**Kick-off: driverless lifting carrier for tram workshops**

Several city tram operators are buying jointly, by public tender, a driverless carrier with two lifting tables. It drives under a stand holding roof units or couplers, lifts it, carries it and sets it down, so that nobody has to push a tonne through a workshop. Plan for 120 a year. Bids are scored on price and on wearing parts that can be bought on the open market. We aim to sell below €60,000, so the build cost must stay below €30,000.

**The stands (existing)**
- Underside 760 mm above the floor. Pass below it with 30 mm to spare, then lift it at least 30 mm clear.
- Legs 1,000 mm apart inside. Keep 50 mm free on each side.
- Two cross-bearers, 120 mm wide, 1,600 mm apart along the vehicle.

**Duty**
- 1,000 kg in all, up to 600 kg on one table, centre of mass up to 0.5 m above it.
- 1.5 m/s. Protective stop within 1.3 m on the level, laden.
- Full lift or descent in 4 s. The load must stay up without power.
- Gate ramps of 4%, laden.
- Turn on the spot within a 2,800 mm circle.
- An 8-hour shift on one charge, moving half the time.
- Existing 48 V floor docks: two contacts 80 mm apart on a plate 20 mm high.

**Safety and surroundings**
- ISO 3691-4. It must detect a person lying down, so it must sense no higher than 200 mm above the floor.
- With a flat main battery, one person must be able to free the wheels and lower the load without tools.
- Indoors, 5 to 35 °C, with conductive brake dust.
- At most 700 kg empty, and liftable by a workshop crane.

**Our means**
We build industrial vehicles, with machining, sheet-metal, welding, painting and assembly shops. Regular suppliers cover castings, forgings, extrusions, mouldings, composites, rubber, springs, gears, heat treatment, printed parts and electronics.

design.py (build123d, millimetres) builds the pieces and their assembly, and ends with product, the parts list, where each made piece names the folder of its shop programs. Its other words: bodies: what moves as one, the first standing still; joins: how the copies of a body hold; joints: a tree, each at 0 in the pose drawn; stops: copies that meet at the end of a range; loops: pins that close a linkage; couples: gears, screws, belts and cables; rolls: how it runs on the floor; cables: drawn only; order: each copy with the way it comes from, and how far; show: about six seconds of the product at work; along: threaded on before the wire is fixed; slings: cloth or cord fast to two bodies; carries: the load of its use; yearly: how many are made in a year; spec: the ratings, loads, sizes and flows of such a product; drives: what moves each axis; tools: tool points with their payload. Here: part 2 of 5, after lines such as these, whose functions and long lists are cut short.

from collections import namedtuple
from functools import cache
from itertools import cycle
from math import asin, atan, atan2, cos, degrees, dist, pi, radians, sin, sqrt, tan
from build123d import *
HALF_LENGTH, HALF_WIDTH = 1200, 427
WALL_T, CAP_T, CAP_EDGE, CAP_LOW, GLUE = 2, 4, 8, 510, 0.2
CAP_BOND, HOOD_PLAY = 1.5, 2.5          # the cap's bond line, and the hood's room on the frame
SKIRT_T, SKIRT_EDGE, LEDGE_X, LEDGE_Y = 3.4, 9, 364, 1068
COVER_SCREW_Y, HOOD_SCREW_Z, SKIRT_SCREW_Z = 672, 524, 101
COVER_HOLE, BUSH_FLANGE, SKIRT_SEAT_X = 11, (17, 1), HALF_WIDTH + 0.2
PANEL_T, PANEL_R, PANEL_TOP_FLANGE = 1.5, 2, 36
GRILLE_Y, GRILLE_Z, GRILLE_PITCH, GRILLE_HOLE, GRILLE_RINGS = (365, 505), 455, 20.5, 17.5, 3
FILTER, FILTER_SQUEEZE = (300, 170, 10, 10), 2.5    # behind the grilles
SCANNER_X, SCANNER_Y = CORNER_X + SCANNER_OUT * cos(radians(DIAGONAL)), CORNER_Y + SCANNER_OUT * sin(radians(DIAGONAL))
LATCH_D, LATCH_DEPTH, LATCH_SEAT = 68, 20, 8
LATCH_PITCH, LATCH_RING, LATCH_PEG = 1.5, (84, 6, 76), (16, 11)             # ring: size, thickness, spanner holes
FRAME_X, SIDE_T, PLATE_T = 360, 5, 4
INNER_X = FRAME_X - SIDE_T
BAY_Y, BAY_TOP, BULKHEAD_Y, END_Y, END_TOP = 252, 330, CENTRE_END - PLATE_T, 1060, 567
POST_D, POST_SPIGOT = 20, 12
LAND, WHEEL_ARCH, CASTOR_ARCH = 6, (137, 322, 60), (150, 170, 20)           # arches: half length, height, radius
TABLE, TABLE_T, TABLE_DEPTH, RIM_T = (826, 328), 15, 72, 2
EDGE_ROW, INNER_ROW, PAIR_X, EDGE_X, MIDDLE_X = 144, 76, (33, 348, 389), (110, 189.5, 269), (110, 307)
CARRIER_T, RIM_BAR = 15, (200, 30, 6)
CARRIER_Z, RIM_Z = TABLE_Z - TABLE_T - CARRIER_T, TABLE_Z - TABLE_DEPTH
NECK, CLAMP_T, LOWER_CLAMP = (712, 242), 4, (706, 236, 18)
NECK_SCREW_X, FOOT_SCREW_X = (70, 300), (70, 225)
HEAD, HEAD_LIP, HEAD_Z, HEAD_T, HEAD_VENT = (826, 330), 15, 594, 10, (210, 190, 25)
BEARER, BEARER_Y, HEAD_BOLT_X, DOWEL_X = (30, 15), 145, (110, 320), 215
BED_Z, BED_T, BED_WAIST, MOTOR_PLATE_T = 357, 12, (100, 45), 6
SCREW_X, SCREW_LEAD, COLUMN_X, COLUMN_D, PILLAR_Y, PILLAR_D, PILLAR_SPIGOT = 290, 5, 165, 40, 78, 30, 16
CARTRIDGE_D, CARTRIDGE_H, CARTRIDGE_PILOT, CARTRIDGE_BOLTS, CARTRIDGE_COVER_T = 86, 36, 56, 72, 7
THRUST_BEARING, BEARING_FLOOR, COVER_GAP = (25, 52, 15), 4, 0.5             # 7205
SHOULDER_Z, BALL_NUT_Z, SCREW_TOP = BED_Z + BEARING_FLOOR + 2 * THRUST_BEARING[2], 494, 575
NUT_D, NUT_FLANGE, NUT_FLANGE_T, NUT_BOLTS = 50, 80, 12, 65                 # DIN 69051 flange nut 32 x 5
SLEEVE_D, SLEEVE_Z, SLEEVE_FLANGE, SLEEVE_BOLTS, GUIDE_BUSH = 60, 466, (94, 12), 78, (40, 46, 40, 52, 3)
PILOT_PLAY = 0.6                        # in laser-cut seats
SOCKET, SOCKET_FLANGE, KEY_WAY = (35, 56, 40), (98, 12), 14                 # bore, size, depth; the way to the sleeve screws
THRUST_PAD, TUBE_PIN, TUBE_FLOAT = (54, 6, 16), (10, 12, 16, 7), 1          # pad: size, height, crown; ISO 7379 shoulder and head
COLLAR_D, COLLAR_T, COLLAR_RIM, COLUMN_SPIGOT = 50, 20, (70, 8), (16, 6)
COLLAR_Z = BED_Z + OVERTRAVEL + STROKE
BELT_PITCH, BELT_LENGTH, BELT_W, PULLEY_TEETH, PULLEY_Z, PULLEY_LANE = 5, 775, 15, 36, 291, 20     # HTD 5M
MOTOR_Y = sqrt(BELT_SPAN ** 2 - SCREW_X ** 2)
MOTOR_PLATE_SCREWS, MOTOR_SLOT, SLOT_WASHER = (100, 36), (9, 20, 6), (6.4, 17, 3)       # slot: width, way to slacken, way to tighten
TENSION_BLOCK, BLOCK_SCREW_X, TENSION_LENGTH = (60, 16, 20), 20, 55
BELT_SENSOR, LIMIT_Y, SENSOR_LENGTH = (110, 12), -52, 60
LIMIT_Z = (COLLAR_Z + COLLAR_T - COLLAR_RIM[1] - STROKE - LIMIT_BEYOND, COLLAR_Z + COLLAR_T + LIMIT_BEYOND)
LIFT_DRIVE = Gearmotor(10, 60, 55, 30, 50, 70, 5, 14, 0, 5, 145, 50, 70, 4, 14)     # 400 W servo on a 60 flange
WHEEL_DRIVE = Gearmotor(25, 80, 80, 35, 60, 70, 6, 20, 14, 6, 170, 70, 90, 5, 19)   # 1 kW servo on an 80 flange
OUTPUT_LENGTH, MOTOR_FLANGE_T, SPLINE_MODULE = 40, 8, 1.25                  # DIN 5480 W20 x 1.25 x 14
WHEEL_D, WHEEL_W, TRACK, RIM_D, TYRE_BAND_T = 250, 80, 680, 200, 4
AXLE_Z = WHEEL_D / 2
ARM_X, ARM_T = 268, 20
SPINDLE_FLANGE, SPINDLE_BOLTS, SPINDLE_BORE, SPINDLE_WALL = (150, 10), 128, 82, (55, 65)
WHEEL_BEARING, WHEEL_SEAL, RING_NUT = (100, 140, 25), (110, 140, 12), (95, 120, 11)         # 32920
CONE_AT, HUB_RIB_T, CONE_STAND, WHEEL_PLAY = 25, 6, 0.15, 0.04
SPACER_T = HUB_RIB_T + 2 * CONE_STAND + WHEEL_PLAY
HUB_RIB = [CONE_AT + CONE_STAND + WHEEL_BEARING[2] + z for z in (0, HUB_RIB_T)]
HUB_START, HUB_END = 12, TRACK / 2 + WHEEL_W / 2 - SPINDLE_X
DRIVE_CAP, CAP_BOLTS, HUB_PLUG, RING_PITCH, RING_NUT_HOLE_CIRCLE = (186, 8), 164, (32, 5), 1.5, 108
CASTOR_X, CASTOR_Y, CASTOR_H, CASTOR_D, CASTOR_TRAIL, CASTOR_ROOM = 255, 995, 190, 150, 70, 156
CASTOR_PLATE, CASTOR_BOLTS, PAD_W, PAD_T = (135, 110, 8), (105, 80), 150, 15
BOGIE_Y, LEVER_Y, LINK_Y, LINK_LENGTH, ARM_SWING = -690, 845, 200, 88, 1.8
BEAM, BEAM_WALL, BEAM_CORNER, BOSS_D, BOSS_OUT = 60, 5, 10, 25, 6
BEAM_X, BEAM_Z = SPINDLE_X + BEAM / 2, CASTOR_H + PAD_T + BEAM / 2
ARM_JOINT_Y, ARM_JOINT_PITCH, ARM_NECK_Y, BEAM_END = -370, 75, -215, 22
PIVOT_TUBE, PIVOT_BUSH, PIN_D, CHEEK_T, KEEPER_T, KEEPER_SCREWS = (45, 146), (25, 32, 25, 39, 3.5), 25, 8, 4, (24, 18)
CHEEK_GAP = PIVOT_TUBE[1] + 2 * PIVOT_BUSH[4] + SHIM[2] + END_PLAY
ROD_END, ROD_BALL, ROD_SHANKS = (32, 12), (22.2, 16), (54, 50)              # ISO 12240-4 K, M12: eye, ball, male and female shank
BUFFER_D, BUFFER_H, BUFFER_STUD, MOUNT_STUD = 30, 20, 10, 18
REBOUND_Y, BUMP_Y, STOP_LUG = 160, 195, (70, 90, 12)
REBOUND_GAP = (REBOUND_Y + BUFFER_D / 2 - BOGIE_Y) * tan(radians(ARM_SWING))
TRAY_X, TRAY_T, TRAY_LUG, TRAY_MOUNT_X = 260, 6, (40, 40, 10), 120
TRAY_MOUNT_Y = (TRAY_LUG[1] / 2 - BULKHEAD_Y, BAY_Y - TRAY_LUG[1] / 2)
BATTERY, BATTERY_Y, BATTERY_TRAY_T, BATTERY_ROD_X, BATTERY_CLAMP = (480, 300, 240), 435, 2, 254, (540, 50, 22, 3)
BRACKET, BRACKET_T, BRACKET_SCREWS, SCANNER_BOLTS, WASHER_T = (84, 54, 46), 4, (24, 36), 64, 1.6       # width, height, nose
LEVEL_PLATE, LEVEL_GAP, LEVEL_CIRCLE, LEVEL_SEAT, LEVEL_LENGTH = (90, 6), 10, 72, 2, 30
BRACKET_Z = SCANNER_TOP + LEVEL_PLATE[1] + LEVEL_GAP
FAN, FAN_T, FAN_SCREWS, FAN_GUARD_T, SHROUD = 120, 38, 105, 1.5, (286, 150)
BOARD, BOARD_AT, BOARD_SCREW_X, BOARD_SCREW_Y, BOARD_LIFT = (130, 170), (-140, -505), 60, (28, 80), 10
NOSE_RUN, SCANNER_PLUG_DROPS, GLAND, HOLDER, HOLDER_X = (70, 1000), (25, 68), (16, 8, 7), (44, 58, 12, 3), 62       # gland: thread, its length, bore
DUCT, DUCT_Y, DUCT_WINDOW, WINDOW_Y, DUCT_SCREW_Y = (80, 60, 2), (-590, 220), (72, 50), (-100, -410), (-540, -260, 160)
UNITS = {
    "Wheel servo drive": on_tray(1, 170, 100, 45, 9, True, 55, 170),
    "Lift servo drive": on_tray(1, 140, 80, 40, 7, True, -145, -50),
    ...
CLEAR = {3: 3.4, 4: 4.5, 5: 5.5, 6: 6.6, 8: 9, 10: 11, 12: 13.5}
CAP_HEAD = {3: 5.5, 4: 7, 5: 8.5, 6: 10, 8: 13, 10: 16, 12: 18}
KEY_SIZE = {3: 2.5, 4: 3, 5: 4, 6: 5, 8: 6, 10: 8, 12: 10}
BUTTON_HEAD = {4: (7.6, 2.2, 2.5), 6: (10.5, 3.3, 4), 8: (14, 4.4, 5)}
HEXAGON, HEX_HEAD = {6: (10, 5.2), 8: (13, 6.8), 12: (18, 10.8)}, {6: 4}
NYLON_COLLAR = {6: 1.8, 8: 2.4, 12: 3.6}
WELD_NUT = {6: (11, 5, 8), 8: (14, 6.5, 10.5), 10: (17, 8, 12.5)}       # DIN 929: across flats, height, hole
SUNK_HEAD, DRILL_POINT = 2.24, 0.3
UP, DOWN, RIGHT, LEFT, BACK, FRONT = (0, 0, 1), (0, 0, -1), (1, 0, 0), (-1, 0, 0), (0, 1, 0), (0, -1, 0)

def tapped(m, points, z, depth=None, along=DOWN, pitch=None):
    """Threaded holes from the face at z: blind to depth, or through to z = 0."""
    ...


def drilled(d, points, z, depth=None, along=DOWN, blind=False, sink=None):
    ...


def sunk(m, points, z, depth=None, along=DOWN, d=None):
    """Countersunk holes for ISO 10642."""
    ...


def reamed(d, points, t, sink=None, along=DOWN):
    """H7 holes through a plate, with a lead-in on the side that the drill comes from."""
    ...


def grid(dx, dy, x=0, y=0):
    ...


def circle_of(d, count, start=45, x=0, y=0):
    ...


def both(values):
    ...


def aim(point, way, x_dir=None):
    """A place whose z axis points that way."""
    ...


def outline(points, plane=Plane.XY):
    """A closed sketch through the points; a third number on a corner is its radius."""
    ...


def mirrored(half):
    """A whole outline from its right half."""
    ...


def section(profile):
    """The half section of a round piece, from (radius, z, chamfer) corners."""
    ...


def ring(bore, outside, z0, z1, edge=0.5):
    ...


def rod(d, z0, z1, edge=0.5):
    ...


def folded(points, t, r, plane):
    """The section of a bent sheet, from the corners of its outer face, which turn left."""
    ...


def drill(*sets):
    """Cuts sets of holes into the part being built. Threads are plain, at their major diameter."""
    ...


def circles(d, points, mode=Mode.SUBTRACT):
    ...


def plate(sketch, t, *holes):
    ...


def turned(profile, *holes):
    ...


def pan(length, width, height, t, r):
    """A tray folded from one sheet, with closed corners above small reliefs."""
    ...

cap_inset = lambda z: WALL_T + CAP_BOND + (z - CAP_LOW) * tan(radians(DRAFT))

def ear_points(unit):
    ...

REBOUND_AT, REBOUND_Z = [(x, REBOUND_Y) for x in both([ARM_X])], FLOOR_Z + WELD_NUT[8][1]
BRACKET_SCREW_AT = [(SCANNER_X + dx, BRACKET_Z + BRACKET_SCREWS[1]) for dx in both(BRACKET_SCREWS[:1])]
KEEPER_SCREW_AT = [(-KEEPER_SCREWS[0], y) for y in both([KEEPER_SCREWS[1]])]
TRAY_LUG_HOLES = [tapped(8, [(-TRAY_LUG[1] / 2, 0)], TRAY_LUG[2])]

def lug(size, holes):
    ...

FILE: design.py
STOP_LUG_HOLES = [tapped(8, [(BEAM_X - INNER_X, 0)], STOP_LUG[2])]


def make_stop_lug():
    """Carries the bump stop over a castor beam's inner end."""
    return lug(STOP_LUG, STOP_LUG_HOLES)


def make_tray_lug():
    return lug(TRAY_LUG, TRAY_LUG_HOLES)


def post(x, m, peg=None):
    """Profile and thread of a post that stands on a side plate and reaches out to x; on its peg a cover hangs while its screws are out."""
    length = round(x - FRAME_X, 1)
    end = [(POST_D / 2, length, 0.3), (peg[0] / 2, length), (peg[0] / 2, length + peg[1], 1)] if peg else [(POST_D / 2, length, 2)]
    top = end[-1][1]
    profile = [(0, 1 - SIDE_T), (POST_SPIGOT / 2, 1 - SIDE_T, 0.5), (POST_SPIGOT / 2, 0), (POST_D / 2, 0), *end, (0, top)]
    return profile, tapped(m, [(0, 0)], top, 20 + top - length)


def cover_bush(length):
    """Profile of a bush that stands on a post and keeps the screw from crushing the cover."""
    bore, shank, flange = CLEAR[8] / 2, COVER_HOLE / 2 - 0.25, BUSH_FLANGE[0] / 2
    return [(bore, -length), (shank, -length, 0.3), (shank, 0), (flange, 0), (flange, BUSH_FLANGE[1], 0.3), (bore, BUSH_FLANGE[1])]


HOOD_POST_X, SKIRT_POST_X = round(HALF_WIDTH - cap_inset(HOOD_SCREW_Z) - CAP_T - CAP_BOND, 1), HALF_WIDTH - SKIRT_T - 0.1
HOOD_POST, SKIRT_POST, LATCH_POST = post(HOOD_POST_X, 8), post(SKIRT_POST_X, 8), post(HALF_WIDTH - LATCH_DEPTH, 10, LATCH_PEG)
HOOD_BUSH, SKIRT_BUSH = cover_bush(HALF_WIDTH - HOOD_POST_X), cover_bush(SKIRT_SEAT_X - SKIRT_POST_X)


def make_hood_bush():
    return turned(HOOD_BUSH)


def make_skirt_bush():
    return turned(SKIRT_BUSH)


def make_hood_post():
    return turned(*HOOD_POST)


def make_skirt_post():
    return turned(*SKIRT_POST)


def make_latch_post():
    return turned(*LATCH_POST)


# ================================================================ castor beams and drive units
ARM_SCREW_Y, ARM_DOWEL_Y = ([ARM_JOINT_Y + k * ARM_JOINT_PITCH for k in steps] for steps in ((-1, 0, 1), (-0.5, 0.5)))
BEAM_REACH = CASTOR_Y + CASTOR_PLATE[1] / 2 - LAND
BOGIE_SPAN, LEVER_SPAN = (-BEAM_REACH, ARM_SCREW_Y[-1] + BEAM_END), (LINK_Y - BEAM_END, BEAM_REACH)
across_beam = lambda d, *places: drilled(d, [(BEAM / 2, y, 0) for y in places], 0, BEAM, LEFT)
BOGIE_HOLES = [across_beam(PIVOT_TUBE[0], BOGIE_Y), across_beam(BOSS_D, *ARM_SCREW_Y), across_beam(10.2, *ARM_DOWEL_Y)]
BEAM_HOLES = [across_beam(PIVOT_TUBE[0], LEVER_Y), across_beam(BOSS_D, LINK_Y)]


def beam(span, holes):
    """Square hollow section along the vehicle; y = 0 is the drive axle."""
    with BuildPart() as piece:
        with BuildSketch(Plane.XZ.offset(-span[1])):
            RectangleRounded(BEAM, BEAM, BEAM_CORNER)
            RectangleRounded(BEAM - 2 * BEAM_WALL, BEAM - 2 * BEAM_WALL, BEAM_CORNER - BEAM_WALL, mode=Mode.SUBTRACT)
        extrude(amount=span[1] - span[0])
        drill(*holes)
    return piece.part


def make_bogie_beam():
    return beam(BOGIE_SPAN, BOGIE_HOLES)


def make_castor_beam():
    return beam(LEVER_SPAN, BEAM_HOLES)


def boss(proud):
    """Profile and thread of a bar that is welded through a beam. The beam's inner face is z = 0."""
    return rod(BOSS_D - 0.2, -BEAM - BOSS_OUT, proud, 1), tapped(12, [(0, 0)], proud, 26)


ARM_BOSS, LINK_BOSS = boss(0), boss(ARM_T)


def make_arm_boss():
    return turned(*ARM_BOSS)


def make_link_boss():
    return turned(*LINK_BOSS)


PAD_HOLES = [tapped(12, grid(*CASTOR_BOLTS), PAD_T)]


def make_castor_pad():
    """The origin is the castor's axis; toward +X it reaches under the beam."""
    with BuildSketch() as sketch, Locations(((PAD_W - CASTOR_PLATE[0]) / 2, 0)):
        RectangleRounded(PAD_W, CASTOR_PLATE[1], 8)
    return plate(sketch.sketch, PAD_T, *PAD_HOLES)


PIVOT_TUBE_PROFILE = ring(PIVOT_BUSH[1], PIVOT_TUBE[0] - 0.2, -PIVOT_TUBE[1] / 2, PIVOT_TUBE[1] / 2, 0.8)
PIN_R, PIN_GROOVE = PIN_D / 2 - 0.02, (9.5, KEEPER_T + 0.5)
PIVOT_PIN = [(0, -CHEEK_GAP - 2 * CHEEK_T - 2), (PIN_R, -CHEEK_GAP - 2 * CHEEK_T - 2, 1.5), (PIN_R, 0), (PIN_GROOVE[0], 0), PIN_GROOVE,
             (PIN_R, PIN_GROOVE[1]), (PIN_R, 11, 1), (0, 11)]


def make_pivot_tube():
    return turned(PIVOT_TUBE_PROFILE)


def make_pivot_pin():
    return turned(PIVOT_PIN)


def make_keeper():
    """Lies in the pin's groove; the origin is the pin's axis."""
    with BuildSketch() as sketch:
        with Locations((-PIN_GROOVE[0] - 0.3, 0)):
            RectangleRounded(25, 58, 3, align=(Align.MAX, Align.CENTER))
        circles(CLEAR[6], KEEPER_SCREW_AT)
    return plate(sketch.sketch, KEEPER_T)


SPINDLE_BOLT_AT, ARM_RISE = circle_of(SPINDLE_BOLTS, 8, 22.5), BEAM_Z - AXLE_Z
ARM_HOLES = [drilled(CLEAR[8], SPINDLE_BOLT_AT, ARM_T), drilled(CLEAR[12], [(y, ARM_RISE) for y in ARM_SCREW_Y], ARM_T),
             reamed(10, [(y, ARM_RISE) for y in ARM_DOWEL_Y], ARM_T), tapped(12, [(LINK_Y, ARM_RISE - LINK_LENGTH)], ARM_T)]


def make_swing_arm():
    """The origin is the wheel's axis. Its head, toward -X, is bolted to the bogie beam; its tail carries the link."""
    head, neck, top, under = ARM_SCREW_Y[0] - BEAM_END, ARM_NECK_Y, ARM_RISE + BEAM / 2, ARM_RISE - BEAM / 2
    tail, eye, heel = LINK_Y + BEAM_END, ARM_RISE - LINK_LENGTH, REBOUND_Z + BUFFER_H + REBOUND_GAP - AXLE_Z
    with BuildSketch() as sketch:
        add(outline([(head, under, 10), (neck - 30, under, 60), (-40, heel), (REBOUND_Y + BUFFER_D, heel, 10), (tail, eye, 10), (tail, eye + 20, 10),
                     (0, eye + 20), (neck + 20, top, 60), (head, top, 10)]))
        Circle(SPINDLE_FLANGE[0] / 2 + 3)
        Circle((WHEEL_BEARING[0] + PILOT_PLAY) / 2, mode=Mode.SUBTRACT)
    return plate(sketch.sketch, ARM_T, *ARM_HOLES)


JOURNAL_R, JOURNAL_END, WEB_BORE = WHEEL_BEARING[0] / 2 - 0.01, CONE_AT + 2 * WHEEL_BEARING[2] + SPACER_T, 48     # g6 under the standing rings
SPINDLE_END, SPINDLE_RELIEF = JOURNAL_END + RING_NUT[2], (RING_NUT[0] / 2 - 1.2, JOURNAL_END - 1, JOURNAL_END + 2)
SPINDLE = [(SPINDLE_BORE / 2, 1 - ARM_T, 1), (WHEEL_BEARING[0] / 2 - 0.02, 1 - ARM_T, 1), (WHEEL_BEARING[0] / 2 - 0.02, 0),
           (SPINDLE_FLANGE[0] / 2, 0, 0.5), (SPINDLE_FLANGE[0] / 2, SPINDLE_FLANGE[1], 0.5),
           (WHEEL_SEAL[0] / 2, SPINDLE_FLANGE[1]), (WHEEL_SEAL[0] / 2, CONE_AT, 1), (JOURNAL_R, CONE_AT),
           (JOURNAL_R, SPINDLE_RELIEF[1], 1),
           SPINDLE_RELIEF[:2], SPINDLE_RELIEF[::2], (RING_NUT[0] / 2, SPINDLE_RELIEF[2]), (RING_NUT[0] / 2, SPINDLE_END, 1),
           (SPINDLE_BORE / 2, SPINDLE_END, 0.5),
           (SPINDLE_BORE / 2, SPINDLE_WALL[1]), (WEB_BORE / 2, SPINDLE_WALL[1]), (WEB_BORE / 2, SPINDLE_WALL[0] + 3.5),
           (WHEEL_DRIVE.pilot / 2, SPINDLE_WALL[0] + 3.5),
           (WHEEL_DRIVE.pilot / 2, SPINDLE_WALL[0], 0.5), (SPINDLE_BORE / 2, SPINDLE_WALL[0])]
SPINDLE_HOLES = [tapped(8, SPINDLE_BOLT_AT, SPINDLE_FLANGE[1]),
                 drilled(CLEAR[6], circle_of(WHEEL_DRIVE.bolts, 4), SPINDLE_WALL[1], SPINDLE_WALL[1] - SPINDLE_WALL[0])]


def make_spindle():
    """Hollow stub axle: the wheel bearings sit on it, the gearbox inside it."""
    return turned(SPINDLE, *SPINDLE_HOLES)


RING_NUT_PROFILE, LOCK_SCREW_AT = ring(*RING_NUT[:2], 0, RING_NUT[2], 1), circle_of(RING_NUT_HOLE_CIRCLE, 2, 0)
RING_NUT_HOLES = [tapped(5, LOCK_SCREW_AT, RING_NUT[2]), drilled(6, circle_of(RING_NUT_HOLE_CIRCLE, 2, 90), RING_NUT[2])]


def make_ring_nut():
    """Clamps both inner rings and their spacer, with a pin spanner; two set screws jam its thread."""
    return turned(RING_NUT_PROFILE, *RING_NUT_HOLES)


BEARING_SPACER = ring(WHEEL_BEARING[0] + 0.2, WHEEL_BEARING[0] + 14, 0, SPACER_T)


def make_bearing_spacer():
    """Lies between the cones. Each is ground to its own wheel: the gap between the cones, gauged with cups and tyre pressed on, plus 0.02 to 0.05 of play."""
    return turned(BEARING_SPACER)


CAP_FACE, TYRE_START, SEAT_R = HUB_END - DRIVE_CAP[1], HUB_END - WHEEL_W, WHEEL_BEARING[1] / 2 - 0.025     # P7 round the turning rings
WHEEL_HUB = [(SEAT_R, HUB_START, 1), (RIM_D / 2 + 3, HUB_START, 1), (RIM_D / 2 + 3, TYRE_START), (RIM_D / 2, TYRE_START), (RIM_D / 2, HUB_END, 1.5),
             (DRIVE_CAP[0] / 2, HUB_END, 0.5), (DRIVE_CAP[0] / 2, CAP_FACE),
             (SEAT_R, CAP_FACE, 1), (SEAT_R, HUB_RIB[1]), (SEAT_R - 5, HUB_RIB[1]), (SEAT_R - 5, HUB_RIB[0]), (SEAT_R, HUB_RIB[0])]
CAP_BOLT_AT = circle_of(CAP_BOLTS, 6, 0)
WHEEL_HUB_HOLES = [tapped(8, CAP_BOLT_AT, CAP_FACE, 20)]
CAP_BOSS, PLUG_Z = (22, SPINDLE_WALL[0] + 7), HUB_END - HUB_PLUG[1]
SPLINE_BORE = WHEEL_DRIVE.shaft - 2 * SPLINE_MODULE
DRIVE_CAP_PROFILE = [(SPLINE_BORE / 2, CAP_BOSS[1], 1.5), (*CAP_BOSS, 1), (CAP_BOSS[0], CAP_FACE), (DRIVE_CAP[0] / 2 - 0.03, CAP_FACE, 1),
                     (DRIVE_CAP[0] / 2 - 0.03, HUB_END, 0.5), (HUB_PLUG[0] / 2, HUB_END, 0.5), (HUB_PLUG[0] / 2, PLUG_Z), (SPLINE_BORE / 2, PLUG_Z)]
DRIVE_CAP_HOLES = [sunk(8, CAP_BOLT_AT, HUB_END, DRIVE_CAP[1])]


def spline(g, hub=False):
    """Corners of a DIN 5480 spline on the shaft, or in the hub; its 30 degree flanks are straight"""
    middle, lift = (g.shaft - 1.1 * SPLINE_MODULE) / 2, 0.1 * SPLINE_MODULE * hub
    half = pi * middle / (2 * g.teeth) + 0.02 * hub
    flank = [(middle + rise, half - rise * tan(radians(30))) for rise in (lift - 0.55 * SPLINE_MODULE, lift + 0.45 * SPLINE_MODULE)]
    tooth = [(r, -side) for r, side in flank] + flank[::-1]
    return [(r * cos(a) - side * sin(a), r * sin(a) + side * cos(a)) for k in range(g.teeth) for a in [2 * pi * k / g.teeth] for r, side in tooth]


def make_wheel_hub():
    return turned(WHEEL_HUB, *WHEEL_HUB_HOLES)


def make_drive_cap():
    """Takes the torque from the gearbox's splined shaft to the hub. It is bedded in flange sealant; a plug closes its bore."""
    with BuildPart() as piece:
        revolve(section(DRIVE_CAP_PROFILE), Axis.Z)
        extrude(outline(spline(WHEEL_DRIVE, hub=True)), HUB_END, mode=Mode.SUBTRACT)
        drill(*DRIVE_CAP_HOLES)
    return piece.part


# ================================================================ tables
LARGE_SCREW_AT = [(x, y) for x in both(PAIR_X) for y in both([EDGE_ROW])]
INNER_SCREW_AT = [(x, y) for x in both(PAIR_X) for y in both([INNER_ROW])] + [(x, 0) for x in both(MIDDLE_X)]
RIM_SCREW_AT = [(x, y) for x in both(EDGE_X) for y in both([EDGE_ROW])]
TABLE_HOLES = [sunk(10, LARGE_SCREW_AT, TABLE_T), sunk(6, INNER_SCREW_AT + RIM_SCREW_AT, TABLE_T)]
TABLE_CORNER, TABLE_CHAMFER = 1, 1.5


def make_table_plate():
    with BuildPart() as piece:
        with BuildSketch():
            RectangleRounded(*TABLE, TABLE_CORNER + TABLE_CHAMFER)
        extrude(amount=TABLE_T)
        chamfer(piece.edges().group_by(Axis.Z)[-1], TABLE_CHAMFER)
        drill(*TABLE_HOLES)
    return piece.part


UPPER_CLAMP_X, UPPER_CLAMP_Y = NECK[0] / 2 + 7.5, NECK[1] / 2 + 7.5
UPPER_CLAMP_AT = [(x, UPPER_CLAMP_Y) for x in both(NECK_SCREW_X)] + [(UPPER_CLAMP_X, 0)]
NECK_SCREW_AT = [(side * x, side * y) for side in (1, -1) for x, y in UPPER_CLAMP_AT]
FOOT_SCREW_AT = [(x, y) for x in both(FOOT_SCREW_X)
                 for y in both([(LOWER_CLAMP[1] - LOWER_CLAMP[2]) / 2])] + [(x, 0) for x in both([(LOWER_CLAMP[0] - LOWER_CLAMP[2]) / 2])]


def make_table_rim():
    """Folded pan under the table plate; the bellows is clamped to its floor."""
    with BuildPart() as piece:
        add(pan(*TABLE, TABLE_DEPTH - TABLE_T, RIM_T, RIM_T))
        with BuildSketch():
            RectangleRounded(*NECK, 3)
            circles(CLEAR[4], NECK_SCREW_AT, Mode.ADD)
        extrude(amount=RIM_T, mode=Mode.SUBTRACT)
    return piece.part


RIM_BAR_Y = TABLE[1] / 2 - RIM_T - RIM_BAR[1] / 2
RIM_BAR_HOLES = [tapped(6, [(x - EDGE_X[1], EDGE_ROW - RIM_BAR_Y) for x in EDGE_X], RIM_BAR[2])]


def make_rim_bar():
    with BuildSketch() as sketch:
        Rectangle(*RIM_BAR[:2])
    return plate(sketch.sketch, RIM_BAR[2], *RIM_BAR_HOLES)


# ================================================================ lifts
UPPER_CLAMP_HOLES = [tapped(4, UPPER_CLAMP_AT, CLAMP_T)]


def make_upper_clamp():
    """One of two L-shaped strips that go in through the bellows' neck."""
    x0, y0 = NECK[0] / 2 + 1, NECK[1] / 2 + 1
    x1, y1, short = x0 + 13, y0 + 13, 20
    return plate(outline([(short - x0, y0), (x0, y0, 2), (x0, short - y0), (x1, short - y0), (x1, y1, 5), (short - x0, y1)]), CLAMP_T,
                 *UPPER_CLAMP_HOLES)


def make_lower_clamp():
    length, width, rim = LOWER_CLAMP
    with BuildSketch() as sketch:
        RectangleRounded(length, width, 5)
        RectangleRounded(length - 2 * rim, width - 2 * rim, 3, mode=Mode.SUBTRACT)
        circles(CLEAR[4], FOOT_SCREW_AT)
    return plate(sketch.sketch, CLAMP_T)


SCREW_AT, COLUMN_AT = [(x, 0) for x in both([SCREW_X])], [(x, 0) for x in both([COLUMN_X])]
PILLAR_AT = grid(2 * SCREW_X, 2 * PILLAR_Y)
TUBE_PIN_AT, TUBE_PIN_Z = circle_of(NUT_BOLTS, 2, 90), CARRIER_Z - THRUST_PAD[1] + TUBE_PIN[1]
TUBE_SCREW_AT = [(x + dx, dy) for x, _ in SCREW_AT for dx, dy in TUBE_PIN_AT]
SLEEVE_BOLT_AT, SOCKET_BOLT_AT = ([p for x, _ in COLUMN_AT for p in circle_of(SLEEVE_BOLTS, 4, start, x=x)] for start in (0, 45))
CARRIER_HOLES = [tapped(10, LARGE_SCREW_AT, CARRIER_T), tapped(6, INNER_SCREW_AT, CARRIER_T), sunk(10, SOCKET_BOLT_AT, CARRIER_T),
                 reamed(COLUMN_SPIGOT[0], COLUMN_AT, CARRIER_T, SUNK_HEAD * 12), drilled(TUBE_PIN[0] + 2 * TUBE_FLOAT, TUBE_SCREW_AT, CARRIER_T),
                 drilled(TUBE_PIN[2] + 2 * TUBE_FLOAT, TUBE_SCREW_AT, CARRIER_T, CARRIER_Z + CARRIER_T - TUBE_PIN_Z, blind=True)]


def make_carrier():
    """Spine with three cross arms, under the three groups of table screws. The sleeves are tightened through it, once it has lined them up."""
    reach, spine, middle, inner, outer = EDGE_ROW + 14, 56, PAIR_X[0] + 16, PAIR_X[1] - 16, PAIR_X[2] + 16
    quarter = [(outer, reach, 5), (inner, reach, 5), (inner, spine, 15), (middle, spine, 15), (middle, reach, 5)]
    with BuildSketch() as sketch:
        add(outline(mirrored([(x, -y, r) for x, y, r in reversed(quarter)] + quarter)))
        circles(KEY_WAY, SLEEVE_BOLT_AT)
    return plate(sketch.sketch, CARRIER_T, *CARRIER_HOLES)


HEAD_BOLT_AT = [(x, y) for x in both(HEAD_BOLT_X) for y in both([BEARER_Y])]
DOWEL_AT = [(side * DOWEL_X, side * BEARER_Y) for side in (-1, 1)]
HEAD_HOLES = [sunk(12, HEAD_BOLT_AT, HEAD_T), drilled(10.2, DOWEL_AT, 0, HEAD_T, UP, sink=11), reamed(PILLAR_SPIGOT, PILLAR_AT, HEAD_T, along=UP),
              tapped(8, SLEEVE_BOLT_AT, HEAD_T), tapped(4, FOOT_SCREW_AT, HEAD_T)]


def make_lift_head():
    """Top plate of a lift: it lies on the frame's bearers and is the floor of the table's well.

    Its lip backs the hood cap's free edge. The bellows breathes through its window."""
    with BuildSketch() as sketch:
        with Locations((0, HEAD_LIP / 2)):
            RectangleRounded(HEAD[0], HEAD[1] + HEAD_LIP, 4)
        RectangleRounded(*HEAD_VENT, mode=Mode.SUBTRACT)
        circles(NUT_FLANGE + 4, SCREW_AT)
        circles(SLEEVE_D + PILOT_PLAY, COLUMN_AT)
    return plate(sketch.sketch, HEAD_T, *HEAD_HOLES)


CARTRIDGE_BOLT_AT = circle_of(CARTRIDGE_BOLTS, 4)
MOTOR_PLATE_SCREW_AT, BLOCK_SCREW_AT = grid(*MOTOR_PLATE_SCREWS, y=MOTOR_Y), [(x, 0) for x in both([BLOCK_SCREW_X])]
LIMIT_SCREW_AT = [(COLUMN_X + dx, LIMIT_Y - 24) for dx in both([19])]
BELT_SENSOR_AT, HOLDER_AT = [(x, BELT_SENSOR[1]) for x in both(BELT_SENSOR[:1])], [(x, 0) for x in both([HOLDER_X])]
BED_HOLES = [reamed(PILLAR_SPIGOT, PILLAR_AT, BED_T), drilled(CLEAR[6], [(x + dx, dy) for x, _ in SCREW_AT for dx, dy in CARTRIDGE_BOLT_AT], BED_T),
             tapped(6, BLOCK_SCREW_AT + LIMIT_SCREW_AT, BED_T), tapped(8, BELT_SENSOR_AT, BED_T, pitch=1), tapped(4, HOLDER_AT, BED_T)]


def make_lift_bed():
    """Hangs from the head on four pillars, and carries the screws' bearings and the gearmotor."""
    end, side, notch = SCREW_X + 48, PILLAR_Y + 22, LIFT_DRIVE.size / 2 + 4
    (middle, waist), (slot, slacken, tighten), (across, along) = BED_WAIST, MOTOR_SLOT, MOTOR_PLATE_SCREWS
    front = [(middle, -5 - waist, 15), (middle + 30, -side, 10), (end, -side, 15)]
    back = [(end, side, 15), (SCREW_X - 35, side, 10), (SCREW_X - 70, waist, 15), (middle, waist, 15)]
    fork = [(across / 2 + 18, side + 8, 5), (notch, side + 8), (notch, MOTOR_Y - notch - slacken + 2, 5)]
    with BuildSketch() as sketch:
        add(outline(mirrored(front + back + fork)))
        circles(CARTRIDGE_PILOT + PILOT_PLAY, SCREW_AT)
        with Locations(*[(x, MOTOR_Y + (tighten - slacken) / 2) for x in both([across / 2])]):
            SlotCenterToCenter(along + slacken + tighten, slot, rotation=90, mode=Mode.SUBTRACT)
    return plate(sketch.sketch, BED_T, *BED_HOLES)


MOTOR_PLATE_HOLES = [drilled(CLEAR[5], circle_of(LIFT_DRIVE.bolts, 4), MOTOR_PLATE_T), tapped(6, grid(*MOTOR_PLATE_SCREWS), MOTOR_PLATE_T)]

def make_motor_plate():
    """Floats in the bed's wide slots, so that both belts come to the same tension. It is clamped from above."""
    with BuildSketch() as sketch:
        RectangleRounded(MOTOR_PLATE_SCREWS[0] + 28, MOTOR_PLATE_SCREWS[1] + 42, 6)
        Circle((LIFT_DRIVE.pilot + PILOT_PLAY) / 2, mode=Mode.SUBTRACT)
    return plate(sketch.sketch, MOTOR_PLATE_T, *MOTOR_PLATE_HOLES)


TENSION_HOLES = [drilled(CLEAR[6], BLOCK_SCREW_AT, TENSION_BLOCK[2]),
                 tapped(6, [(0, -TENSION_BLOCK[1] / 2)], TENSION_BLOCK[2] / 2, TENSION_BLOCK[1], BACK)._replace(blind=False)]


def make_tension_block():
    """Its screw pushes the gearmotor back along the slots."""
    with BuildSketch() as sketch:
        Rectangle(*TENSION_BLOCK[:2])
    return plate(sketch.sketch, TENSION_BLOCK[2], *TENSION_HOLES)


PILLAR_LENGTH, PILLAR_STUD = HEAD_Z - HEAD_T - BED_Z, 32
PILLAR_END = [(PILLAR_D / 2, 0, 0.5), (PILLAR_SPIGOT / 2 - 0.02, 0), (PILLAR_SPIGOT / 2 - 0.02, 7, 0.5), (6, 7), (6, PILLAR_STUD, 1.2),
              (0, PILLAR_STUD)]
PILLAR = [(p[0], -p[1], *p[2:]) for p in reversed(PILLAR_END)] + [(p[0], PILLAR_LENGTH + p[1], *p[2:]) for p in PILLAR_END]


def make_pillar():
    return turned(PILLAR)


SLEEVE_LOW = SLEEVE_Z - HEAD_Z
GUIDE_SLEEVE = [(GUIDE_BUSH[1] / 2, SLEEVE_LOW, 0.8), (SLEEVE_D / 2 - 0.02, SLEEVE_LOW, 1), (SLEEVE_D / 2 - 0.02, 0), (SLEEVE_FLANGE[0] / 2, 0, 0.5),
                (SLEEVE_FLANGE[0] / 2, SLEEVE_FLANGE[1], 0.5), (GUIDE_BUSH[1] / 2, SLEEVE_FLANGE[1], 0.8)]
GUIDE_SLEEVE_HOLES = [drilled(CLEAR[8], circle_of(SLEEVE_BOLTS, 4, 0), SLEEVE_FLANGE[1])]


def make_guide_sleeve():
    return turned(GUIDE_SLEEVE, *GUIDE_SLEEVE_HOLES)


COLUMN_LENGTH, COLUMN_R = CARRIER_Z - COLLAR_Z - COLLAR_T, COLUMN_D / 2 - 0.02
COLUMN_END = [(COLUMN_SPIGOT[0] / 2 - 0.02, COLUMN_SPIGOT[1], 0.5), (0, COLUMN_SPIGOT[1])]
COLUMN_SEAT_R, COLUMN_STEP = SOCKET[0] / 2 + 0.025, COLUMN_LENGTH - SOCKET[2]       # a press fit in the socket
GUIDE_COLUMN = [*[(p[0], -p[1], *p[2:]) for p in reversed(COLUMN_END)], (COLUMN_END[0][0], 0), (COLUMN_R, 0, 1), (COLUMN_R, COLUMN_STEP, 0.3),
                (COLUMN_SEAT_R, COLUMN_STEP), (COLUMN_SEAT_R, COLUMN_LENGTH - 0.5, 1), (COLUMN_END[0][0], COLUMN_LENGTH - 0.5),
                *[(p[0], COLUMN_LENGTH + p[1], *p[2:]) for p in COLUMN_END]]
GUIDE_COLUMN_HOLES = [tapped(12, [(0, 0)], -COLUMN_SPIGOT[1], 30, UP), tapped(12, [(0, 0)], COLUMN_LENGTH + COLUMN_SPIGOT[1], 30)]
COLLAR_SINK, RIM_FROM = SUNK_HEAD * 12 / 2, COLLAR_T - COLLAR_RIM[1]
STOP_COLLAR = [(COLLAR_SINK, 0), (COLLAR_D / 2, 0, 0.5), (COLLAR_D / 2, RIM_FROM), (COLLAR_RIM[0] / 2, RIM_FROM, 0.5),
               (COLLAR_RIM[0] / 2, COLLAR_T, 0.5), (COLUMN_SPIGOT[0] / 2, COLLAR_T, 0.8), (COLUMN_SPIGOT[0] / 2, COLLAR_SINK - COLUMN_SPIGOT[0] / 2)]


def make_guide_column():
    return turned(GUIDE_COLUMN, *GUIDE_COLUMN_HOLES)


COLUMN_SOCKET = [(SOCKET[0] / 2, -SOCKET[2], 0.5), (SOCKET[1] / 2, -SOCKET[2], 1), (SOCKET[1] / 2, -SOCKET_FLANGE[1]),
                 (SOCKET_FLANGE[0] / 2, -SOCKET_FLANGE[1], 0.5), (SOCKET_FLANGE[0] / 2, 0, 0.5), (SOCKET[0] / 2, 0, 0.5)]
COLUMN_SOCKET_HOLES = [tapped(10, circle_of(SLEEVE_BOLTS, 4), 0, SOCKET_FLANGE[1])._replace(blind=False),
                       drilled(KEY_WAY, circle_of(SLEEVE_BOLTS, 4, 0), 0, SOCKET_FLANGE[1])]


def make_column_socket():
    """Brings the table's tilting moment from the carrier into a column."""
    return turned(COLUMN_SOCKET, *COLUMN_SOCKET_HOLES)


def make_stop_collar():
    """Hard stop at both ends of the stroke; the limit switches see only its rim."""
    return turned(STOP_COLLAR)


CARTRIDGE_BORE, COVER_SPIGOT = 44, BED_Z + CARTRIDGE_H + COVER_GAP - SHOULDER_Z
CARTRIDGE = [(CARTRIDGE_BORE / 2, -6, 0.5), (CARTRIDGE_PILOT / 2 - 0.02, -6, 0.8), (CARTRIDGE_PILOT / 2 - 0.02, 0), (CARTRIDGE_D / 2, 0, 0.5),
             (CARTRIDGE_D / 2, CARTRIDGE_H, 0.5),
             (THRUST_BEARING[1] / 2, CARTRIDGE_H, 0.8), (THRUST_BEARING[1] / 2, BEARING_FLOOR), (CARTRIDGE_BORE / 2, BEARING_FLOOR)]
CARTRIDGE_HOLES = [drilled(CLEAR[6], CARTRIDGE_BOLT_AT, CARTRIDGE_H)]
COVER_TOP = COVER_SPIGOT + CARTRIDGE_COVER_T
CARTRIDGE_COVER = [(CARTRIDGE_BORE / 2, 0, 0.3), (THRUST_BEARING[1] / 2 - 0.03, 0, 0.5), (THRUST_BEARING[1] / 2 - 0.03, COVER_SPIGOT),
                   *ring(CARTRIDGE_BORE, CARTRIDGE_D, COVER_SPIGOT, COVER_TOP)[1:]]
CARTRIDGE_COVER_HOLES = [tapped(6, CARTRIDGE_BOLT_AT, COVER_TOP, CARTRIDGE_COVER_T)._replace(blind=False)]


def make_bearing_cartridge():
    return turned(CARTRIDGE, *CARTRIDGE_HOLES)


def make_cartridge_cover():
    """Its spigot clamps the outer rings, while its flange stays clear of the cartridge."""
    return turned(CARTRIDGE_COVER, *CARTRIDGE_COVER_HOLES)


TUBE_LENGTH = CARRIER_Z - THRUST_PAD[1] - BALL_NUT_Z - NUT_FLANGE_T
PUSH_TUBE = ring(NUT_D, NUT_FLANGE, 0, TUBE_LENGTH, 0.8)        # one bore for the ball nut, the tip ring and the thrust pad
PUSH_TUBE_HOLES = [tapped(8, circle_of(NUT_BOLTS, 4), 0, 20, UP), tapped(8, TUBE_PIN_AT, TUBE_LENGTH, 20)]
TIP_H, TIP_SPIGOT, TIP_SINK = 20, (20, 6), SUNK_HEAD * 8 / 2
TIP_RING, TIP_GROOVE, TIP_R = (45, 50, 9.5), (5, 14.7), NUT_D / 2 - 0.6     # guide ring: bore, outside, width
TIP_SEAT_R, TIP_DISC_T = TIP_RING[0] / 2 - 0.02, TIP_H - TIP_GROOVE[1]
TIP_HUB = [(TIP_SPIGOT[0] / 2, 0, 0.5), (TIP_R, 0, 1.5), (TIP_R, TIP_GROOVE[0]), (TIP_SEAT_R, TIP_GROOVE[0]), (TIP_SEAT_R, TIP_GROOVE[1], 0.5),
           (CLEAR[8] / 2, TIP_GROOVE[1]), (CLEAR[8] / 2, TIP_SPIGOT[1]), (TIP_SPIGOT[0] / 2, TIP_SPIGOT[1])]
TIP_DISC = [(CLEAR[8] / 2, 0), (TIP_R, 0), (TIP_R, TIP_DISC_T, 1.5), (TIP_SINK, TIP_DISC_T), (CLEAR[8] / 2, TIP_DISC_T - TIP_SINK + CLEAR[8] / 2)]


def make_push_tube():
    return turned(PUSH_TUBE, *PUSH_TUBE_HOLES)


THRUST_PAD_PROFILE = [(0, -6), (NUT_D / 2 - 0.2, -6, 0.8), (NUT_D / 2 - 0.2, 0), (THRUST_PAD[0] / 2, 0, 0.3),
                      (THRUST_PAD[0] / 2, THRUST_PAD[1] - 1.5), (THRUST_PAD[2] / 2, THRUST_PAD[1]), (0, THRUST_PAD[1])]


def make_thrust_pad():
    """The carrier only rests on its crown, so that neither side load nor tilt reaches the ball nut."""
    return turned(THRUST_PAD_PROFILE)


def make_tip_hub():
    """Carries the guide ring on top of a ball screw."""
    return turned(TIP_HUB)


def make_tip_disc():
    """Keeps the guide ring on its hub."""
    return turned(TIP_DISC)


def make_tip_ring():
    """Plain radial bearing of a ball screw's tip; it runs in the push tube. Its slit is left off."""
    bore, outside, width = TIP_RING
    return turned(ring(bore, outside - 0.1, 0, width, 0.3))


LIMIT_T = 3
LIMIT_HOLES = [tapped(8, [(0, 0, z - BED_Z) for z in LIMIT_Z], 0, LIMIT_T, FRONT, pitch=1)._replace(blind=False)]


def make_limit_bracket():
    with BuildPart() as piece:
        extrude(folded([(-36, 0), (0, 0), (0, LIMIT_Z[1] - BED_Z + 14)], LIMIT_T, LIMIT_T, Plane.YZ), 30, both=True)
        with Locations(*[(x - COLUMN_X, y - LIMIT_Y) for x, y in LIMIT_SCREW_AT]):
            Hole(CLEAR[6] / 2)
        drill(*LIMIT_HOLES)
    return piece.part


# ================================================================ carriers of the electrics
SCANNER_SCREW_AT, LEVEL_SCREW_AT = circle_of(SCANNER_BOLTS, 4), circle_of(LEVEL_CIRCLE, 3, 90)
BRACKET_BACK = END_Y + PLATE_T - SCANNER_Y
BRACKET_HOLES = [tapped(6, LEVEL_SCREW_AT, BRACKET_T)]
LEVEL_HOLES = [tapped(6, [(0, 0)], LEVEL_PLATE[1]), drilled(CLEAR[5], SCANNER_SCREW_AT, LEVEL_PLATE[1]),
               drilled(CLEAR[6], LEVEL_SCREW_AT, LEVEL_PLATE[1], LEVEL_SEAT, blind=True)]


def make_scanner_bracket():
    """The levelling plate hangs under its shelf. The origin is the scanner's axis."""
    with BuildPart() as piece:
        extrude(folded([(BRACKET_BACK, BRACKET[1]), (BRACKET_BACK, 0), (BRACKET[2], 0)], BRACKET_T, BRACKET_T, Plane.YZ), BRACKET[0] / 2, both=True)
        fillet(piece.edges().filter_by(Axis.Z).group_by(Axis.Y)[-1], 36)
        Hole(CLEAR[6] / 2)
        with BuildSketch(Plane.XZ):
            circles(CLEAR[6], [(x - SCANNER_X, z - BRACKET_Z) for x, z in BRACKET_SCREW_AT], Mode.ADD)
        extrude(amount=-BRACKET_BACK, mode=Mode.SUBTRACT)
        drill(*BRACKET_HOLES)
    return piece.part


def make_levelling_plate():
    """Carries a scanner. The stud in its middle draws its three seats up against three set screws in the bracket.

    The front screw sets pitch and the rear two roll, by about 1 degree a turn; all three together set the height, by 3 each way."""
    with BuildSketch() as sketch:
        Circle(LEVEL_PLATE[0] / 2)
    return plate(sketch.sketch, LEVEL_PLATE[1], *LEVEL_HOLES)


TRAY_MOUNT_AT = [(x, y) for y in TRAY_MOUNT_Y for x in both([TRAY_MOUNT_X])]
TRAY_SCREW_AT = [p for unit in UNITS.values() for p in ear_points(unit)]
BOARD_HOLE_AT = [(x, y) for x in both([BOARD_SCREW_X]) for y in both(BOARD_SCREW_Y)]
BOARD_SCREW_AT, DUCT_SCREW_AT = [(BOARD_AT[0] + x, BOARD_AT[1] + y) for x, y in BOARD_HOLE_AT], [(0, y) for y in DUCT_SCREW_Y]
TRAY_HOLES = [tapped(4, TRAY_SCREW_AT + DUCT_SCREW_AT, TRAY_T), tapped(3, BOARD_SCREW_AT, TRAY_T)]


def make_electronics_tray():
    """Power units stand on its right half, signal units on its left; cables from below come up into the duct between them."""
    with BuildSketch() as sketch:
        add(outline(mirrored([(TRAY_X, TRAY_MOUNT_Y[0] - 15, 10), (TRAY_X, TRAY_MOUNT_Y[1] + 15, 10)])))
        circles(CLEAR[8], TRAY_MOUNT_AT)
        with Locations(*[(0, y) for y in WINDOW_Y]):
            RectangleRounded(DUCT_WINDOW[0] + 10, DUCT_WINDOW[1] + 10, 5, mode=Mode.SUBTRACT)      # the duct's own edge guards the cables
    return plate(sketch.sketch, TRAY_T, *TRAY_HOLES)


def make_fan_shroud():
    """Its rim presses into the filter mat, so that the fans draw all their air through the grilles."""
    fans = [(y - sum(GRILLE_Y) / 2, 0) for y in GRILLE_Y]
    with BuildPart() as piece:
        add(pan(*SHROUD, HALF_WIDTH - PANEL_T - FILTER[3] + FILTER_SQUEEZE - FRAME_X, PANEL_T, PANEL_R))
        with Locations(*fans):
            Hole(FAN / 2 - 3)
            with Locations(*grid(FAN_SCREWS, FAN_SCREWS)):
                Hole(CLEAR[4] / 2)
    return piece.part


def make_battery_tray():
    with BuildPart() as piece:
        add(pan(2 * BATTERY_ROD_X + 36, BATTERY[1] + 10, 30, BATTERY_TRAY_T, BATTERY_TRAY_T))
        with Locations(*[(x, 0) for x in both([BATTERY_ROD_X])]):
            Hole(WELD_NUT[8][0] / 2 + 1.5)      # the floor's weld nuts locate it
    return piece.part


def make_battery_clamp():
    length, width, height, t = BATTERY_CLAMP
    with BuildPart() as piece:
        extrude(folded([(-width / 2, height), (-width / 2, 0), (width / 2, 0), (width / 2, height)], t, t, Plane.YZ), length / 2, both=True)
        with Locations(*[(x, 0) for x in both([BATTERY_ROD_X])]):
            Hole(CLEAR[8] / 2)
    return piece.part


BOARD_T, BOARD_CORNER, BOARD_HOLE = 1.6, 3, 3.2
# J1 24 V, J2 safety controller, J3 to J6 brakes, J7 and J8 fans, J9 to J12 the drives' brake commands, J13 to J16 the release buttons,
# J17 the rescue supply: each kind has a plug of its own
BOARD_ROWS = [-12 - 18 * k for k in range(4)]
BOARD_TERMINALS = {"J1": (44, 64), "J2": (-48, 34), "J7": (44, 44), "J8": (44, 30), "J17": (-26, 3),
                   **{f"J{first + k}": (x, y - drop) for first, x, drop in ((3, 44, 0), (9, -44, 0), (13, -20, 9)) for k, y in enumerate(BOARD_ROWS)}}


def make_brake_board():
    """Lets each drive release its own brake while two monitored safety relays are closed, or a hand from the rescue battery, and feeds the fans."""
    with BuildSketch() as sketch:
        RectangleRounded(*BOARD, BOARD_CORNER)
        circles(BOARD_HOLE, BOARD_HOLE_AT)
    return plate(sketch.sketch, BOARD_T)


# ================================================================ bought parts
def shank(m, length, top=0):
    return [(0, -length), (m / 2, -length, min(0.12 * m, 0.6)), (m / 2, top)]


def socket_screw(profile, key, top, depth):
    with BuildPart() as piece:
        revolve(section(profile), Axis.Z)
        with BuildSketch(Plane.XY.offset(top)):
            RegularPolygon(key / 2, 6, major_radius=False)
        extrude(amount=-depth, mode=Mode.SUBTRACT)
    return piece.part


@cache
def make_cap_screw(m, length):
    return socket_screw(shank(m, length) + [(CAP_HEAD[m] / 2, 0), (CAP_HEAD[m] / 2, m, m / 10), (0, m)], KEY_SIZE[m], m, 0.55 * m)


@cache
def make_sunk_screw(m, length):
    head = SUNK_HEAD * m / 2
    return socket_screw(shank(m, length, m / 2 - head) + [(head, 0), (0, 0)], {6: 4, 8: 5, 10: 6, 12: 8}[m], 0, 0.44 * m)


@cache
def make_button_screw(m, length):
    d, h, key = BUTTON_HEAD[m]
    return socket_screw(shank(m, length) + [(d / 2, 0), (d / 2, 0.15 * h), (0.45 * d, 0.42 * h), (0.35 * d, 0.75 * h), (0.22 * d, h), (0, h)], key, h,
                        0.6 * h)


def hexagon(across, height, bore=0):
    with BuildSketch() as sketch:
        RegularPolygon(across / 2, 6, major_radius=False)
        if bore:
            Circle(bore / 2, mode=Mode.SUBTRACT)
    return plate(sketch.sketch, height)


def make_hex_bolt(m, length):
    with BuildPart() as piece:
        add(hexagon(HEXAGON[m][0], HEX_HEAD[m]))
        revolve(section(shank(m, length) + [(0, 0)]), Axis.Z)
    return piece.part


def make_nut(m, height=None):
    return hexagon(HEXAGON[m][0], height or HEXAGON[m][1], m)


def make_nylon_nut(m):
    across, height = HEXAGON[m]
    with BuildPart() as piece:
        add(make_nut(m))
        revolve(section([(m / 2, height), (0.47 * across, height), (0.4 * across, height + NYLON_COLLAR[m]), (m / 2, height + NYLON_COLLAR[m])]),
                Axis.Z)
    return piece.part


def make_weld_nut(m):
    """Stands on z = 0; its spigot centres it in the hole."""
    across, height, hole = WELD_NUT[m]
    with BuildPart() as piece:
        add(hexagon(across, height, m))
        revolve(section([p[:2] for p in ring(m, hole - 0.2, -0.8, 0)]), Axis.Z)
    return piece.part


def make_set_screw(m, length):
    return socket_screw(shank(m, length) + [(0, 0)], m / 2, 0, 0.6 * m)


def make_shoulder_screw():
    """The end of its shoulder is at z = 0."""
    d, length, head, height = TUBE_PIN
    top = length + height
    return socket_screw(shank(8, 13) + [(d / 2, 0), (d / 2, length), (head / 2, length), (head / 2, top, 0.8), (0, top)], 5, top, 4)


def make_dowel():
    return turned(rod(10.02, 0, 24, 1))


def make_washer(bore, outside, t):
    return turned([p[:2] for p in ring(bore, outside, 0, t)])


def make_tapping_screw():
    return turned([(0, -9.5), (0.35, -9.5), (1.75, -6.7), (1.75, 0), (3.3, 0), (3.3, 1.7), (2.25, 2.9), (0, 2.9)])


def make_spacer(m, length):
    with BuildPart() as piece:
        add(hexagon(CAP_HEAD[m], length))
        revolve(section(shank(m, 6) + [(0, 0)]), Axis.Z)
        drill(drilled(m, [(0, 0)], length, 7, blind=True))
    return piece.part


def make_flanged_bush(size):
    """The flange stands on z = 0, the bush points down."""
    bore, outside, length, flange, t = size
    return turned([(bore / 2, t - length, 0.5), (outside / 2 + 0.025, t - length, 0.8), (outside / 2 + 0.025, 0), (flange / 2, 0), (flange / 2, t),
                   (bore / 2, t, 0.5)])


def make_bearing_ring(size, inner):
    """One ring of a taper roller or angular contact bearing, with its share of the rolling elements. The inner ring's thrust face is at z = 0."""
    bore, outside, width = size
    middle, lean, cage = (bore + outside) / 4, (outside - bore) / 16, 0.6
    if inner:
        small, large = middle - lean - 0.02, middle + lean - 0.02
        return turned([(bore / 2, 0, 1), (small, 0), (small, cage), (large, cage), (small, width - cage), (small, width), (bore / 2, width, 1)])
    small, large = middle - lean + 0.02, middle + lean + 0.02
    return turned([(large, 0), (outside / 2, 0, 1), (outside / 2, width, 1), (large, width), (large, width - cage), (small, width - cage),
                   (large, cage)])


def make_lip_seal():
    bore, outside, width = WHEEL_SEAL
    return turned([(bore / 2, 7), (bore / 2 + 3, 0), (outside / 2, 0), (outside / 2, width, 1), (outside / 2 - 3, width), (outside / 2 - 3, 3),
                   (bore / 2 + 5, 3), (bore / 2 + 3, 9), (bore / 2, 9)])


def make_hub_plug():
    """Rubber-coated steel cup, closed toward the outside."""
    r, width, wall = HUB_PLUG[0] / 2 + 0.15, HUB_PLUG[1], 1
    return turned([(r - wall, 0), (r, 0, 0.4), (r, width), (0, width), (0, width - wall), (r - wall, width - wall)])


def make_locknut(bore, outside, width):
    with BuildPart() as piece:
        revolve(section(ring(bore, outside, 0, width)), Axis.Z)
        with PolarLocations(outside / 2, 4):
            Box(4, 5, 2 * width, mode=Mode.SUBTRACT)
    return piece.part


def make_rod_end(female):
    """The eye's axis is Z, and the shank points along X."""
    (size, width), reach = ROD_END, ROD_SHANKS[female]
    nut = [(6, reach - 22), (6, reach), (10.5, reach), (10.5, reach - 6.5), (8.75, reach - 8), (8.75, size / 2), (width / 2, size / 2 - 3)]
    stem = [(0, reach - 22), *nut] if female else [(0, reach), (6, reach, 0.6), (6, size / 2 + 2), (width / 2 - 1, size / 2 - 3)]
    with BuildPart() as piece:
        revolve(section(rod(size, -width / 2, width / 2, 1)), Axis.Z)
        with Locations(aim((0, 0, 0), RIGHT)):
            add(turned(stem + [(0, size / 2 - 3)]))
        Sphere(ROD_BALL[0] / 2 + 0.02, mode=Mode.SUBTRACT)
    return piece.part


def make_rod_ball():
    with BuildPart() as piece:
        Sphere(ROD_BALL[0] / 2)
        Box(ROD_END[0], ROD_END[0], ROD_BALL[1], mode=Mode.INTERSECT)
        Hole(6)
    return piece.part


def make_tyre_band():
    return turned(ring(RIM_D - 0.2, RIM_D + 2 * TYRE_BAND_T, 0, WHEEL_W))


def make_tyre():
    return turned([(RIM_D / 2 + TYRE_BAND_T, 0.5), (WHEEL_D / 2, 2, 2), (WHEEL_D / 2, WHEEL_W - 2, 2), (RIM_D / 2 + TYRE_BAND_T, WHEEL_W - 0.5)])


def make_buffer(top_stud=0):
    """Rubber cylinder on z = 0, with an M8 stud below and perhaps one above."""
    top = [(4, BUFFER_H), (4, BUFFER_H + top_stud, 0.6), (0, BUFFER_H + top_stud)] if top_stud else [(0, BUFFER_H)]
    return turned(shank(8, BUFFER_STUD) + [(BUFFER_D / 2, 0), (BUFFER_D / 2, BUFFER_H)] + top)


def key_on(d, width, z0, z1):
    """Adds a DIN 6885 key on +X to the shaft being built."""
    with BuildSketch(Plane.YZ) as key:
        with Locations((0, (z0 + z1) / 2)):
            SlotOverall(z1 - z0, width - 0.04, rotation=90)
    extrude(key.sketch, d / 2 + 0.4 * width)


def keyway(d, width, z0, z1):
    with Locations((0, 0, z0)):
        Box(d / 2 + 0.4 * width + 0.4, width, z1 - z0, align=(Align.MIN, Align.CENTER, Align.MIN), mode=Mode.SUBTRACT)


def make_gearbox(g):
    """Housing of a planetary gearbox: the output face is z = 0, the motor's adapter is on top."""
    top = g.length + g.adapter
    with BuildPart() as piece:
        revolve(section([(0, -3), (g.pilot / 2 - 0.02, -3, 0.5), (g.pilot / 2 - 0.02, 0), (g.size / 2, 0), (g.size / 2, g.length), (0, g.length)]),
                Axis.Z)
        for z, t in [(g.length, g.adapter)] + [(0, 12)] * (g.bolts > g.size):
            with BuildSketch(Plane.XY.offset(z)):
                RectangleRounded(g.size + 2, g.size + 2, 4)
            extrude(amount=t)
        revolve(section([(0, -3), (12.55, -3), (12.55, 16), (22.1, 16), (22.1, g.length - 14), (17.05, g.length - 14), (17.05, top - 4),
                         (g.motor_pilot / 2, top - 4), (g.motor_pilot / 2, top), (0, top)]), Axis.Z, mode=Mode.SUBTRACT)
        drill(*gearbox_holes(g))
    return piece.part


def gearbox_holes(g):
    return [tapped(g.bolt, circle_of(g.bolts, 4), 0, 11, UP), tapped(g.motor_bolt, circle_of(g.motor_bolts, 4), g.length + g.adapter, 12)]


def make_gearbox_output(g):
    core = g.shaft / 2 - (1.2 * SPLINE_MODULE if g.teeth else 0.01)
    with BuildPart() as piece:
        revolve(section([(0, -OUTPUT_LENGTH), (core, -OUTPUT_LENGTH, 0.8), (core, -5), (12.5, -5), (12.5, 16.05), (22, 16.05), (22, g.length - 23),
                         (0, g.length - 23)]), Axis.Z)
        if g.teeth:
            extrude(outline(spline(g), Plane.XY.offset(-5)), 6 - OUTPUT_LENGTH)
        else:
            key_on(g.shaft, g.key, 2 - OUTPUT_LENGTH, -10)
        drill(OUTPUT_HOLE)
    return piece.part


OUTPUT_HOLE, MOTOR_SHAFT = tapped(5, [(0, 0)], -OUTPUT_LENGTH, 14, UP), 32


def make_gearbox_input(g):
    top = g.length + g.adapter
    with BuildPart() as piece:
        revolve(section([(0, g.length - 22.9), (22, g.length - 22.9), (22, g.length - 14.05), (17, g.length - 14.05), (17, top - 6),
                         (g.motor_shaft / 2, top - 6, 0.5), (g.motor_shaft / 2, top - MOTOR_SHAFT - 1), (0, top - MOTOR_SHAFT - 1)]), Axis.Z)
        keyway(g.motor_shaft, g.key, top - MOTOR_SHAFT - 1, top)
    return piece.part


BRAKE_LENGTH, ENCODER_LENGTH, ROTOR_SHAFT_R, AIR_GAP = 28, 28, 10, 0.3


def motor_stack(g):
    """Where brake, encoder and the motor's end lie above its flange."""
    return [g.motor_length - back for back in (BRAKE_LENGTH + ENCODER_LENGTH, ENCODER_LENGTH, 0)]


def motor_sockets(g):
    """Power, brake and encoder sockets, on the +X side."""
    return [(g.size / 2 + 14, 0, z - 14) for z in motor_stack(g)]


def motor_housing(g, n, start, room):
    """Adds the n-th length of a motor's eight-sided housing with its socket, and hollows it."""
    with BuildSketch(Plane.XY.offset(start)) as body:
        Rectangle(g.size, g.size)
        chamfer(body.vertices(), 0.3 * g.size)
    extrude(body.sketch, motor_stack(g)[n] - start)
    add(Solid.make_cylinder(9, 16).moved(aim(motor_sockets(g)[n], LEFT)))
    revolve(section([(0, room[0][1]), *room, (0, room[-1][1])]), Axis.Z, mode=Mode.SUBTRACT)


def rotor_profile(g, gap=0, play=0):
    """Magnets, brake disc and code disc on their shaft; with gaps it is the room round them."""
    brake, encoder, _ = motor_stack(g)
    discs = [(0.28 * g.size, 14, brake - 10), (0.36 * g.size, brake + 8, brake + 16), (0.22 * g.size, encoder + 10, encoder + 12)]
    shaft = ROTOR_SHAFT_R + play
    corners = [p for r, z0, z1 in discs for p in ((shaft, z0 - play), (r + gap, z0 - play), (r + gap, z1 + play), (shaft, z1 + play))]
    return [(shaft, -4), *corners[:-1]]


def make_motor(g):
    """Stator and flange of a servo motor, standing on that flange."""
    with BuildPart() as piece:
        with BuildSketch():
            RectangleRounded(g.size, g.size, 4)
            circles(CLEAR[g.motor_bolt], circle_of(g.motor_bolts, 4))
        extrude(amount=MOTOR_FLANGE_T)
        revolve(section(rod(g.motor_pilot - 0.04, -3, 1)), Axis.Z)
        motor_housing(g, 0, MOTOR_FLANGE_T, rotor_profile(g, AIR_GAP, 0.05))
    return piece.part


def make_motor_end(g, n):
    """The spring-applied brake (1) or the encoder (2) behind it."""
    with BuildPart() as piece:
        motor_housing(g, n, motor_stack(g)[n - 1], rotor_profile(g, AIR_GAP, 0.05))
    return piece.part


def make_motor_rotor(g):
    turning, shaft = rotor_profile(g), g.motor_shaft / 2 - 0.01
    with BuildPart() as piece:
        revolve(section([(0, -MOTOR_SHAFT), (shaft, -MOTOR_SHAFT, 0.8), (shaft, turning[0][1]), *turning, (0, turning[-1][1])]), Axis.Z)
        key_on(g.motor_shaft, g.key, 2 - MOTOR_SHAFT, -9)
    return piece.part


SCREW_FOOT, SCREW_STEP, SCREW_TIP = PULLEY_Z + 0.5 - SHOULDER_Z, PULLEY_Z + 2 * PULLEY_LANE - SHOULDER_Z, SCREW_TOP - SHOULDER_Z
SCREW_RELIEF = [side * 1.5 - 2 * THRUST_BEARING[2] for side in (-1, 1)]
BALL_SCREW_HOLES = [tapped(8, [(0, 0)], SCREW_FOOT, 20, UP), tapped(8, [(0, 0)], SCREW_TIP + TIP_SPIGOT[1] - 0.5, 20)]
